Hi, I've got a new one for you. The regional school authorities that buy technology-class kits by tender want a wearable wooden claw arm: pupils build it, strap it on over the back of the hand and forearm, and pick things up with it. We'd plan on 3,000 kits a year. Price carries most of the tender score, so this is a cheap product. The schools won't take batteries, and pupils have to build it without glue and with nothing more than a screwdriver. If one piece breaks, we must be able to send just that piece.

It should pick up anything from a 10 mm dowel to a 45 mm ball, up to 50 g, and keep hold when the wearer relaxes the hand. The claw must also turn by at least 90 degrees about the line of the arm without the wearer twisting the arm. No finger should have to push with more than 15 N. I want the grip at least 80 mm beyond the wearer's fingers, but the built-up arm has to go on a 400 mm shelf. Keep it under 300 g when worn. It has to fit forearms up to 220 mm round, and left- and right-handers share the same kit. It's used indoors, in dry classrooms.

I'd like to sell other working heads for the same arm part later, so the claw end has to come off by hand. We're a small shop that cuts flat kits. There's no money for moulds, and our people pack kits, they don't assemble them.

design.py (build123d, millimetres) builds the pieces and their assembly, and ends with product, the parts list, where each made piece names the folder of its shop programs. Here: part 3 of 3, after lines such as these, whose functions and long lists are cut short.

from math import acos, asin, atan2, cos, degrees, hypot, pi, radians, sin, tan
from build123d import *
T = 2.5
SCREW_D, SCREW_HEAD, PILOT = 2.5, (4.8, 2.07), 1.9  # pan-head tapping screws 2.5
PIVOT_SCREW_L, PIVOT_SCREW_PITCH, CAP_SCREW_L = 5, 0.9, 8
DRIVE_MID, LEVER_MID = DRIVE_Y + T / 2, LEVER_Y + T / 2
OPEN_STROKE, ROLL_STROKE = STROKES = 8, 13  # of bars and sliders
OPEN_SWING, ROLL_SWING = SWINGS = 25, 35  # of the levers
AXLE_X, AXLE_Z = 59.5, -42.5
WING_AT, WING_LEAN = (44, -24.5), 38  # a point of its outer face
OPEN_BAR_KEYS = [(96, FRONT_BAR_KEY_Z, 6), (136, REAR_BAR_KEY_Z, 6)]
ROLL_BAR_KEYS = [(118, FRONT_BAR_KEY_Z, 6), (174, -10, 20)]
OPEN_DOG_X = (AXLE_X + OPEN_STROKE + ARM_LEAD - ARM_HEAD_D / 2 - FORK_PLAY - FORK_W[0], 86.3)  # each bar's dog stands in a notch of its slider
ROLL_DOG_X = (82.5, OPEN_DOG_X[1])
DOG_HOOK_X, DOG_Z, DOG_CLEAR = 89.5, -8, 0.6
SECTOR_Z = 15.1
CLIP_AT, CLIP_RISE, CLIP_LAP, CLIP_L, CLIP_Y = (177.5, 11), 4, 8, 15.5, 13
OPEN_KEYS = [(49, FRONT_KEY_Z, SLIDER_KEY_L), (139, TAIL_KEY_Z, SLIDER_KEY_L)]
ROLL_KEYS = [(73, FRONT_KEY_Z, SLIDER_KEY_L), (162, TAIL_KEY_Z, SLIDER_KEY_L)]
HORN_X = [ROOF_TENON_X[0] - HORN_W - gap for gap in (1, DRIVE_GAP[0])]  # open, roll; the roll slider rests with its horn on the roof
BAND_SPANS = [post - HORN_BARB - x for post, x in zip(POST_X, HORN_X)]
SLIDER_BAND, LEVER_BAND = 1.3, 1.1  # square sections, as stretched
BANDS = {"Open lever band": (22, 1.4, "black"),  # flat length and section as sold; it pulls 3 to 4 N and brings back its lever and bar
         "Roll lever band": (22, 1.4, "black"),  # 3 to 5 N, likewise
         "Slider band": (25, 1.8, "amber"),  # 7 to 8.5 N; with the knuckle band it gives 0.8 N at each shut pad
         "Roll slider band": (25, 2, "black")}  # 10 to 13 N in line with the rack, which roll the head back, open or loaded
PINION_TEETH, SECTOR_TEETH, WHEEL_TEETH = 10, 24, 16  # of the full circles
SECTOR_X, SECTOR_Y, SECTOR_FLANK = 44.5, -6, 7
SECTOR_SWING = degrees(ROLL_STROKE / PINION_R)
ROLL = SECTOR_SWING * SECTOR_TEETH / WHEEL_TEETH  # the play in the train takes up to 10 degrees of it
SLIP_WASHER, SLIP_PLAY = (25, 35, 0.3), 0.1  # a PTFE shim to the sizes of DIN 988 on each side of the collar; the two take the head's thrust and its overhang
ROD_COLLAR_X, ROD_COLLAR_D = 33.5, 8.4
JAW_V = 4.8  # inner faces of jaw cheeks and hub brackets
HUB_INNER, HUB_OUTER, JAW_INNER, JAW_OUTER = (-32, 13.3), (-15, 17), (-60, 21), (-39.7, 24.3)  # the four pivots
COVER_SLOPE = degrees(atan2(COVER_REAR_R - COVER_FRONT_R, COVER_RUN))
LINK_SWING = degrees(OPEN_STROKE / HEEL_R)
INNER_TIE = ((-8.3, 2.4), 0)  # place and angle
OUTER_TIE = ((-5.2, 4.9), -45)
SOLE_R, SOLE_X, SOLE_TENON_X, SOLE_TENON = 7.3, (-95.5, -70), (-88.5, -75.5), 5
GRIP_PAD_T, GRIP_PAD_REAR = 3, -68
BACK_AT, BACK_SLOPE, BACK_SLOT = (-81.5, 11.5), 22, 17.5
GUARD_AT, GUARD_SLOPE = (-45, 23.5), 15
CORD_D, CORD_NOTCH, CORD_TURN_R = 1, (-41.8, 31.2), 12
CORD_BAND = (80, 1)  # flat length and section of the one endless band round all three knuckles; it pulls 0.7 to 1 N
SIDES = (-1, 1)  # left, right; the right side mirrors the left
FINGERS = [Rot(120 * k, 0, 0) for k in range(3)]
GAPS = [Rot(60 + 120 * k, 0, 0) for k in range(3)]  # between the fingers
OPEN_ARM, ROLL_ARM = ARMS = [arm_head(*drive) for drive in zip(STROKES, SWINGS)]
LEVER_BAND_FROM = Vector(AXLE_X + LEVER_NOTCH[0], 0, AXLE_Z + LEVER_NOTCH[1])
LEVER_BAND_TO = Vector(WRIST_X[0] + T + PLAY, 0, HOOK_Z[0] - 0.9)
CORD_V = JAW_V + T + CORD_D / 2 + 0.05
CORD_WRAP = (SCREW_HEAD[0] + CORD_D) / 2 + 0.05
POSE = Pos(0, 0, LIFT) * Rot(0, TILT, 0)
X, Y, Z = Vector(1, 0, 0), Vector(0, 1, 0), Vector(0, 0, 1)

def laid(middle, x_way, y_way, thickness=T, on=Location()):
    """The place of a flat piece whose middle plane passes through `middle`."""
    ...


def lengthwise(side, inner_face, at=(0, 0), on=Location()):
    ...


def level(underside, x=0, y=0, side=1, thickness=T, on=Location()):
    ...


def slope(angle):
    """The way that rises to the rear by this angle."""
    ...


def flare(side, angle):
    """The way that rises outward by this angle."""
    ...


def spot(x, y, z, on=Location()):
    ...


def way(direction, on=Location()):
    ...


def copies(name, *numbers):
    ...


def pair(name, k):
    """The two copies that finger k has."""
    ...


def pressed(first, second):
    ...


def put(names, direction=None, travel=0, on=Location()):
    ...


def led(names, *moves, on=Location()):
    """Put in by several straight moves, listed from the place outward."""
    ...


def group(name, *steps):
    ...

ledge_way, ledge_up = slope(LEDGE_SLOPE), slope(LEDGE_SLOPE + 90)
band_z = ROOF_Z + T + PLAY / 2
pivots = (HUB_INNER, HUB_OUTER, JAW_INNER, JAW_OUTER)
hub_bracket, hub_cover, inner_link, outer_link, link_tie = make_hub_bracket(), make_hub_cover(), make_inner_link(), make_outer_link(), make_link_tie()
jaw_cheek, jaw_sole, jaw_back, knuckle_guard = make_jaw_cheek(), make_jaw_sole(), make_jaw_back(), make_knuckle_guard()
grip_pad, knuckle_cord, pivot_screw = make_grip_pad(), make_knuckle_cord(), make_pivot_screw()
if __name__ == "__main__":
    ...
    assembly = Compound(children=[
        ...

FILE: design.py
        *[laid((x + at[0], 0, r + at[1]), slope(angle), Y, on=finger) * link_tie for finger in FINGERS for (x, r), (at, angle) in zip(pivots, (INNER_TIE, OUTER_TIE))],  # Link tie
        *[lengthwise(s, JAW_V, on=finger) * jaw_cheek for finger in FINGERS for s in SIDES],  # Jaw cheek
        *[level(SOLE_R, on=finger) * jaw_sole for finger in FINGERS],  # Jaw sole
        *[laid((BACK_AT[0], 0, BACK_AT[1]), Y, slope(BACK_SLOPE), on=finger) * jaw_back for finger in FINGERS],  # Jaw back
        *[laid((GUARD_AT[0], 0, GUARD_AT[1]), Y, slope(180 - GUARD_SLOPE), on=finger) * knuckle_guard for finger in FINGERS],  # Knuckle guard
        *[level(SOLE_R - GRIP_PAD_T, thickness=GRIP_PAD_T, on=finger) * grip_pad for finger in FINGERS],  # Grip pad
        *[POSE * finger * knuckle_cord for finger in FINGERS],  # Knuckle cord
        *[laid((x, s * (JAW_V + T), r), X, Z * -s, 0, finger) * pivot_screw for finger in FINGERS for x, r in pivots for s in SIDES],  # Pivot screw
    ])

    BOARD = ["Frame side", "Cheek", "Front tie", "Tail tie", "Front wrist rib", "Rear wrist rib", "Shelf", "Wing", "Hand rest", "Front saddle rib", "Rear saddle rib",
             "Saddle seat", "Strap anchor", "Axle strip", "Axle upright", "Lever journal", "Axle spacer", "Axle cap", "Outer lever plate", "Open lever plate",
             "Roll lever plate", "Ledge", "Ledge rib", "Lever stop", "Tool bolt", "Saddle clip", "Shaft pin",
             "Open bar", "Roll bar", "Bar key", "Long bar key", "Tool side", "Deck", "Roof", "Belly tie", "Tail clip", "Body rib", "Side key", "Band post",
             "Open slider", "Roll slider", "Slider key", "Pusher", "Upper pusher", "Rack", "Sector", "Sector bush", "Sector pin", "Collar front", "Collar middle",
             "Collar rear", "Collar lock", "Thrust washer", "Front journal", "Thrust plate", "Rear journal", "Roll wheel", "Shaft strip", "Hub rear", "Hub front",
             "Hub bracket", "Push rod", "Rod collar", "Spider", "Finger rack", "Inner link", "Outer link", "Link tie", "Jaw cheek", "Jaw sole", "Knuckle guard"]
    BLACK_BOARD = ["Hub cover", "Jaw back"]
    FOAM = ["Hand pad", "Saddle liner", "Inner finger pad", "Outer finger pad", "Grip pad"]
    RUBBER = {"black": "black rubber", "amber": "#c9764f plastic"}
    CHAINS = ("open", "roll")  # each from a lever through a bar and a slider; the kit has no motors, boards, cells or cables
    LINKS, JAW_PLATES = ("Inner link", "Outer link"), ("Jaw sole", "Jaw back", "Knuckle guard")

    frame_sides, cheeks, tool_sides, slip_washers = (copies(name, 1, 2) for name in ("Frame side", "Cheek", "Tool side", "Slip washer"))
    axle_strips, pushers = ["Axle upright-1", "Axle strip-1"], ["Pusher-1", "Upper pusher-1"]
    bars, bar_keys = [copies(name, 1, 2) for name in ("Open bar", "Roll bar")], [copies("Bar key", 1, 2), ["Bar key-3", "Long bar key-1"]]
    wrist_ribs, saddle_ribs = ["Front wrist rib-1", "Rear wrist rib-1"], ["Front saddle rib-1", "Rear saddle rib-1"]
    saddle_plates = ["Saddle seat-1", *copies("Strap anchor", 1, 2)]
    body_ribs, shaft_strips, covers = copies("Body rib", 1, 2), copies("Shaft strip", 1, 2, 3), copies("Hub cover", 1, 2, 3)
    brackets = copies("Hub bracket", *range(1, 7))
    discs = ["Thrust washer-1", *copies("Front journal", 1, 2), *copies("Thrust plate", 1, 2, 3), "Rear journal-1", "Roll wheel-1"]
    levers = [[plate, *[f"{name}-{n}" for name in ("Outer lever plate", "Ledge", "Ledge rib", "Inner finger pad", "Outer finger pad")]]
              for n, plate in ((1, "Open lever plate-1"), (2, "Roll lever plate-1"))]
    rod_discs, finger_racks = ["Spider-1", "Rod collar-1"], copies("Finger rack", 1, 2, 3)
    screws = [[pair("Pivot screw", 4 * k + n) for n in range(4)] for k in range(3)]
    bolts, shaft_pins, cords = copies("Tool bolt", 1, 2), copies("Shaft pin", 1, 2, 3), copies("Knuckle cord", 1, 2, 3)
    lever_bands, slider_bands = ["Open lever band-1", "Roll lever band-1"], ["Slider band-1", "Roll slider band-1"]
    tangent = [way(Y, finger) for finger in FINGERS]

    product = {
        "name": "Wearable wooden claw arm kit",
        "yearly": 3000,
        "pieces": {
            **{name: {"folder": name.lower().replace(" ", "_"), "material": "MDF", "finish": "MDF"} for name in BOARD},
            **{name: {"folder": name.lower().replace(" ", "_"), "material": "MDF", "finish": "black paint"} for name in BLACK_BOARD},
            **{name: {"folder": name.lower().replace(" ", "_"), "material": "foam", "finish": "black foam"} for name in FOAM},
            "Pivot screw": {"bought": f"pan-head tapping screw {SCREW_D} x {PIVOT_SCREW_L}, blunt end, cross recess, black", "material": "cold-heading steel C10C",
                            "finish": "blackened steel", "grams": 0.4,
                            "threads": [{"male": True, "d": SCREW_D, "pitch": -PIVOT_SCREW_PITCH, "from": [0, 0, 0], "to": [0, 0, -PIVOT_SCREW_L]}]},
            "Slip washer": {"bought": "ptfe washer {} x {} x {}".format(*SLIP_WASHER), "material": "PTFE", "finish": "white plastic", "grams": 0.3},
            "Cap screw": {"bought": f"TAPPING {SCREW_D}x{CAP_SCREW_L}", "finish": "blackened steel"},
            **{name: {"bought": f"rubber band {flat} x {side} x {side}, {colour}", "material": "rubber NR", "finish": RUBBER[colour], "grams": 0.1}
               for name, (flat, side, colour) in BANDS.items()},
            "Knuckle cord": {"bought": f"a third of one endless rubber band {CORD_BAND[0]} x {CORD_BAND[1]} x {CORD_BAND[1]}, black", "material": "rubber NR",
                             "finish": "black rubber", "grams": 0.1},
            "Strap": {"bought": "hook-and-loop strap 25 x 300, black", "material": "fabric", "finish": "black fabric", "grams": 7},
            "Buckle": {"bought": "strap loop 25 mm, acetal, black", "material": "acetal (POM)", "finish": "black plastic", "grams": 0.7},
        },
        "bodies": {
            "frame": frame_sides,
            "open lever": levers[0],
            "roll lever": levers[1],
            **{f"{name} bar": [*boards, *keys] for name, boards, keys in zip(CHAINS, bars, bar_keys)},
            "open slider": ["Open slider-1", *copies("Slider key", 1, 2), *pushers],
            "roll slider": ["Roll slider-1", *copies("Slider key", 3, 4), "Rack-1"],
            "sector": ["Sector-1"],
            "head": ["Hub rear-1", "Hub front-1", *brackets, *covers, *shaft_strips, *shaft_pins, *discs, *slip_washers, *cords,
                     *[name for k in range(3) for n in (0, 1) for name in screws[k][n]]],
            "push rod": ["Push rod-1", *rod_discs, *finger_racks],
            **{f"{name.lower()} {k + 1}": [*pair(name, k), tie] for k in range(3) for name, tie in zip(LINKS, pair("Link tie", k))},
            **{f"jaw {k + 1}": [*pair("Jaw cheek", k), *[f"{name}-{k + 1}" for name in (*JAW_PLATES, "Grip pad")],
                                *[name for n in (2, 3) for name in screws[k][n]]] for k in range(3)},
        },
        "joins": [
            *pressed(frame_sides, ["Front tie-1", "Tail tie-1", "Lever stop-1", "Hand rest-1", *wrist_ribs, *saddle_ribs, *body_ribs]),
            *pressed(cheeks, ["Front tie-1", *wrist_ribs]),
            *pressed(wrist_ribs, [*copies("Shelf", 1, 2), *copies("Wing", 1, 2)]),
            *pressed(saddle_ribs, saddle_plates),
            *pressed(["Tail tie-1"], ["Saddle clip-1"]),
            *[join for n in (0, 1) for join in pressed([frame_sides[n], tool_sides[n]], [bolts[n]])],
            *pressed(axle_strips[:1], axle_strips[1:]),
            *pressed(axle_strips, [*frame_sides, *cheeks, *copies("Lever journal", 1, 2, 3, 4), *copies("Axle spacer", *range(1, 7)), *copies("Axle cap", 1, 2)]),
            ["Hand pad-1", "Hand rest-1", "glue"],  # all foam is self-adhesive, and no board is glued
            *[[f"Saddle liner-{n + 1}", plate, "glue"] for n, plate in enumerate([*saddle_plates[1:], saddle_plates[0], saddle_plates[0]])],
            ["Strap-1", "Buckle-1", "sew"],  # they are bought sewn together, and the free end is threaded
            *[join for lever in levers for join in pressed(lever[:2], lever[2:4])],
            *[[pad, lever[2], "glue"] for lever in levers for pad in lever[4:]],
            *[join for boards, keys in zip(bars, bar_keys) for join in pressed(boards, keys)],
            *pressed(tool_sides, ["Deck-1", "Roof-1", "Belly tie-1", "Tail clip-1", *body_ribs, *copies("Collar lock", 1, 2), "Collar middle-1"]),
            *[[plate, side, "snap"] for plate in ("Collar front-1", "Collar rear-1") for side in tool_sides],
            *[[side, "Front tie-1", "snap"] for side in tool_sides],
            *pressed(body_ribs, copies("Side key", 1, 2)),
            *pressed(["Roof-1"], copies("Band post", 1, 2)),
            *pressed(["Sector pin-1"], ["Deck-1", "Sector bush-1"]),
            *pressed(["Open slider-1"], [*copies("Slider key", 1, 2), *pushers]),
            *pressed(["Roll slider-1"], [*copies("Slider key", 3, 4), "Rack-1"]),
            *pressed(shaft_strips, ["Hub rear-1", *discs]),
            *[[strip, pin, "press"] for strip, pin in zip(shaft_strips, shaft_pins)],
            *pressed(["Hub rear-1", "Hub front-1"], [*brackets, *covers]),
            *pressed(["Push rod-1"], rod_discs),
            *pressed(["Spider-1"], finger_racks),
            *[join for k in range(3) for name, tie in zip(LINKS, pair("Link tie", k)) for join in pressed(pair(name, k), [tie])],
            *[join for k in range(3) for join in pressed(pair("Jaw cheek", k), [f"{name}-{k + 1}" for name in JAW_PLATES])],
            *[[f"Grip pad-{n}", f"Jaw sole-{n}", "glue"] for n in (1, 2, 3)],
        ],
        "joints": [
            *[{"name": f"{name} lever", "type": "hinge", "on": "frame", "moves": f"{name} lever", "at": spot(AXLE_X, s * DRIVE_MID, AXLE_Z), "axis": way(-Y),
               "range": [0, swing], "lifted": True} for name, s, swing in zip(CHAINS, SIDES, SWINGS)],
            *[{"name": f"{name} bar", "type": "slide", "on": "frame", "moves": f"{name} bar", "at": spot(keys[0][0], s * DRIVE_MID, keys[0][1] + T / 2), "axis": way(-X),
               "range": [0, stroke]} for name, s, stroke, keys in zip(CHAINS, SIDES, STROKES, (OPEN_BAR_KEYS, ROLL_BAR_KEYS))],
            *[{"name": f"{name} slider", "type": "slide", "on": "frame", "moves": f"{name} slider", "at": spot(keys[0][0], s * DRIVE_MID, keys[0][1] + T / 2), "axis": way(-X),
               "range": [0, stroke]} for name, s, stroke, keys in zip(CHAINS, SIDES, STROKES, (OPEN_KEYS, ROLL_KEYS))],
            {"name": "sector", "type": "hinge", "on": "frame", "moves": "sector", "at": spot(SECTOR_X, SECTOR_Y, SECTOR_Z + T / 2), "axis": way(Z),
             "range": [0, SECTOR_SWING]},
            {"name": "head roll", "type": "hinge", "on": "frame", "moves": "head", "at": spot(T, 0, 0), "axis": way(X), "range": [0, ROLL]},
            {"name": "push rod", "type": "slide", "on": "head", "moves": "push rod", "at": spot(T, 0, 0), "axis": way(-X), "range": [0, OPEN_STROKE]},
            *[joint for k, finger in enumerate(FINGERS) for joint in (
                {"name": f"finger {k + 1}", "type": "hinge", "on": "head", "moves": f"inner link {k + 1}",
                 "at": spot(HUB_INNER[0], 0, HUB_INNER[1], finger), "axis": tangent[k], "range": [0, LINK_SWING]},
                {"name": f"outer link {k + 1}", "type": "hinge", "on": "head", "moves": f"outer link {k + 1}",
                 "at": spot(HUB_OUTER[0], 0, HUB_OUTER[1], finger), "axis": tangent[k]},
                {"name": f"knuckle {k + 1}", "type": "hinge", "on": f"inner link {k + 1}", "moves": f"jaw {k + 1}",
                 "at": spot(JAW_INNER[0], 0, JAW_INNER[1], finger), "axis": tangent[k]})],
        ],
        "stops": [
            *[{"joint": f"{name} lever", "at": 0, "between": [lever[0], "Front tie-1"]} for name, lever in zip(CHAINS, levers)],
            *[{"joint": f"{name} lever", "at": swing, "between": [lever[0], "Lever stop-1"]} for name, lever, swing in zip(CHAINS, levers, SWINGS)],
        ],
        "loops": [
            *[{"between": [f"{name} bar", f"{name} lever"], "type": "slot", "at": spot(AXLE_X + x, s * DRIVE_MID, AXLE_Z + z),
               "axis": way(Y), "along": way(Z)} for name, s, (x, z) in zip(CHAINS, SIDES, ARMS)],
            *[{"between": [f"{name} slider", f"{name} bar"], "type": "slot", "at": spot(sum(dog) / 2, s * DRIVE_MID, DOG_Z), "axis": way(Y), "along": way(Z)}
              for name, s, dog in zip(CHAINS, SIDES, (OPEN_DOG_X, ROLL_DOG_X))],
            {"between": ["open slider", "push rod"], "type": "slot", "at": spot(ROD_COLLAR_X, 0, 0), "axis": way(X), "along": way(Z)},
            *[{"between": [f"jaw {k + 1}", f"outer link {k + 1}"], "at": spot(JAW_OUTER[0], 0, JAW_OUTER[1], finger), "axis": tangent[k]}
              for k, finger in enumerate(FINGERS)],
        ],
        "couples": [
            {"follows": "sector", "drive": "roll slider", "ratio": SECTOR_SWING / ROLL_STROKE, "between": ["Sector-1", "Rack-1"]},
            {"follows": "head roll", "drive": "sector", "ratio": SECTOR_TEETH / WHEEL_TEETH, "between": ["Roll wheel-1", "Sector-1"]},
            *[{"follows": f"finger {k + 1}", "drive": "push rod", "ratio": LINK_SWING / OPEN_STROKE, "between": [pair("Inner link", k)[0], finger_racks[k]]}
              for k in range(3)],
        ],
        "springs": [
            *[{"copy": lever_bands[n], "from": ["frame", spot(LEVER_BAND_TO.X, s * LEVER_MID, LEVER_BAND_TO.Z)],
               "to": [f"{name} lever", spot(LEVER_BAND_FROM.X, s * LEVER_MID, LEVER_BAND_FROM.Z)]} for n, (name, s) in enumerate(zip(CHAINS, SIDES))],
            *[{"copy": slider_bands[n], "from": ["frame", spot(x + BAND_SPANS[n], s * DRIVE_MID, band_z + SLIDER_BAND / 2)],
               "to": [f"{name} slider", spot(x, s * DRIVE_MID, band_z + SLIDER_BAND / 2)]} for n, (name, s, x) in enumerate(zip(CHAINS, SIDES, HORN_X))],
            *[{"copy": f"Knuckle cord-{k + 1}", "from": ["head", spot(HUB_INNER[0] + CORD_WRAP, -CORD_V, CORD_TURN_R, finger)],
               "to": [f"jaw {k + 1}", spot(CORD_NOTCH[0], -CORD_V, CORD_NOTCH[1], finger)]} for k, finger in enumerate(FINGERS)],
        ],
        "order": [
            # The controller is built up on its left side, which lies flat
            put(frame_sides[:1]),
            put(["Front tie-1", "Tail tie-1", "Lever stop-1"], Y, 30),
            group("axle", put(axle_strips[:1]), put(axle_strips[1:], Y, 70), *[put([name], -Y, 40) for name in ("Lever journal-1", levers[0][0], "Axle spacer-1")]),
            put(["@axle"], Y, 60),
            *[step for name, s, boards, keys in zip(CHAINS, SIDES, bars, bar_keys) for step in (
                group(f"{name} bar", put(boards[:1]), put(keys, Y * -s, 20), put(boards[1:], Y * s, 15)),
                put([f"@{name} bar"], Y, 50))],
            *[put([name], Y, 40) for name in ("Lever journal-2", levers[1][0], "Axle spacer-2", frame_sides[1])],
            *[put([f"{name}-{n + k}"], Y * s, 25) for n, s in zip((1, 2), SIDES)
              for name, k in (("Cheek", 0), ("Axle spacer", 2), ("Axle spacer", 4), ("Lever journal", 2), ("Outer lever plate", 0), ("Axle cap", 0), ("Cap screw", 0))],
            *[step for lever, s in zip(levers, SIDES) for step in (put([lever[2]], ledge_way, 30), put([lever[3]], Y * s, 40), put(lever[4:], ledge_up, 3))],
            group("wrist", put(wrist_ribs[:1]), put(copies("Shelf", 1, 2), X, 10), put(wrist_ribs[1:], X, 10),
                  *[put([f"Wing-{n}"], flare(s, WING_LEAN - 90), 35) for n, s in zip((1, 2), SIDES)]),
            put(["@wrist"], -Z, 40),
            put(["Hand rest-1"], -Z, 15),
            put(["Hand pad-1"], -Z, 10),
            group("saddle", put(saddle_ribs[:1]), put(saddle_plates, X, 10), put(saddle_ribs[1:], X, 10),
                  *[put([f"Saddle liner-{n}"], -Z, 15) for n in (1, 2, 3, 4)]),
            put(["@saddle"], -Z, 30),
            led(["Saddle clip-1"], X * 5, Z * 30),
            *[{"put": [name], "in_place": "wound"} for name in lever_bands],  # stretched over two hooks
            group("head",
                  put(["Hub rear-1"]),
                  put(shaft_strips, -X, 35),
                  group("rod", put(["Push rod-1"]), put(["Spider-1"], -Z, 12),
                        *[put([name], Z, 10, finger) for name, finger in zip(finger_racks, FINGERS)]),
                  put(["@rod"], -X, 60),
                  *[step for k, finger in enumerate(FINGERS) for step in (
                      put(pair("Hub bracket", k), Z, 30, finger),
                      *[step for n, (name, tie) in enumerate(zip(LINKS, pair("Link tie", k))) for step in (
                          group(f"{name} {k + 1}", put(pair(name, k)[:1]), put([tie], Y, 10, finger), put(pair(name, k)[1:], Y, 10, finger)),
                          put([f"@{name} {k + 1}"], Z, 30, finger),
                          *[put([one], Y * s, 10, finger) for one, s in zip(screws[k][n], SIDES)])])],
                  *[{"put": [name], "in_place": "wound"} for name in cords],  # it lies slack round the hub until the jaws are on, and is then lifted over the knuckles
                  *[led([cover], slope(COVER_SLOPE) * -3, Z * 25, on=gap) for cover, gap in zip(covers, GAPS)],
                  put(["Hub front-1"], -X, 30),
                  *[step for k, finger in enumerate(FINGERS) for step in (
                      group(f"jaw {k + 1}", put(pair("Jaw cheek", k)[:1]), put([f"Jaw sole-{k + 1}"], Y, 15, finger), put([f"Jaw back-{k + 1}"], Y, 15, finger),
                            put(pair("Jaw cheek", k)[1:], Y, 15, finger),
                            put([f"Knuckle guard-{k + 1}"], slope(180 - GUARD_SLOPE), 20, finger), put([f"Grip pad-{k + 1}"], -Z, 10, finger)),
                      {**put([f"@jaw {k + 1}"], slope(180 - GUARD_SLOPE), 45, finger), "aside": {cords[k]: [4 * v for v in way(Z, finger)]}},
                      *[put([screws[k][2][n], screws[k][3][n]], Y * s, 10, finger) for n, s in enumerate(SIDES)])],
                  *[put([name], X, 50) for name in (discs[0], slip_washers[0], *discs[1:3], "Collar front-1", "Collar middle-1", slip_washers[1], *discs[3:6])],
                  *[put([pin], Y, 8, gap) for pin, gap in zip(shaft_pins, GAPS)],
                  *[put([name], X, 50) for name in (discs[6], "Collar rear-1", discs[7])]),
            # The tool is built up on its right side, which lies flat
            group("tool",
                  put(["Tool side-2"]),
                  group("roll slider", put(["Roll slider-1"]), put(copies("Slider key", 3, 4), -Y, 20), put(["Rack-1"], Z, 10)),
                  put(["@roll slider"], -Y, 30),
                  put(["Belly tie-1"], -Y, 25),
                  group("roof", put(["Roof-1"]), put(copies("Band post", 1, 2), -Z, 10)),
                  put(["@roof"], -Y, 25),
                  group("deck", put(["Deck-1"]), *[put([name], Z, 10) for name in ("Sector bush-1", "Sector-1", "Sector pin-1")]),
                  led(["@deck"], Y * -3.6, X * -3, Y * -36),
                  group("open slider", put(["Open slider-1"]), put(copies("Slider key", 1, 2), Y, 20), *[put([name], Y, 15) for name in pushers]),
                  put(["@open slider"], -Y, 30),
                  put(["Tool side-1"], -Y, 30),
                  group("ribs", put(body_ribs[:1]), put(copies("Side key", 1, 2), X, 10), put(body_ribs[1:], X, 10)),
                  put(["@ribs"], -Z, 35),
                  put(["Tail clip-1"], slope(CLIP_RISE), 20),
                  put(["@head"], -X, 55),  # the rod's end passes freely between the pushers' lips
                  put(["Collar lock-1"], Z, 10),
                  put(["Collar lock-2"], -Z, 10),
                  put(["Rod collar-1"], -Z, 35),  # in plain view, through the open underside
                  *[{"put": [name], "in_place": "wound"} for name in slider_bands]),  # stretched over horn and post
            put(["@tool"], Z, 50),
            *[put([bolt], Y * s, 15) for bolt, s in zip(bolts, SIDES)],
            put(["Buckle-1"], -Y, 20),
            {"put": ["Strap-1"], "in_place": "threaded"},
        ],
        "show": [
            {"move": {"open lever": OPEN_SWING}, "seconds": 1},
            {"move": {"open lever": 0}, "seconds": 0.8},
            {"move": {"roll lever": ROLL_SWING}, "seconds": 1.2},
            {"move": {"open lever": OPEN_SWING}, "seconds": 1},
            {"move": {"roll lever": 0}, "seconds": 1.2},
            {"move": {"open lever": 0}, "seconds": 0.8},
        ],
        "tools": [{"on": "Hub front-1", "at": spot(sum(SOLE_X) / 2, 0, 0), "payload_kg": 0.05}],
        "spec": {
            "size": [360, None, None],
            "grams": 220,
            # What each train gives at its far end, in N mm: 30 at a finger's link and 50 at the head
            "work": [{"drive": "open lever", "by": "finger", "out": "finger 1", "travel": LINK_SWING, "newtons": 30},
                     {"drive": "roll lever", "by": "finger", "out": "head roll", "travel": ROLL, "newtons": 50}],
            "loads": [{"joint": f"{name} lever", "newtons": 15} for name in CHAINS],  # at the pad; with waxed edges opening takes up to 12 N, and rolling the payload up to 15 N
        },
    }
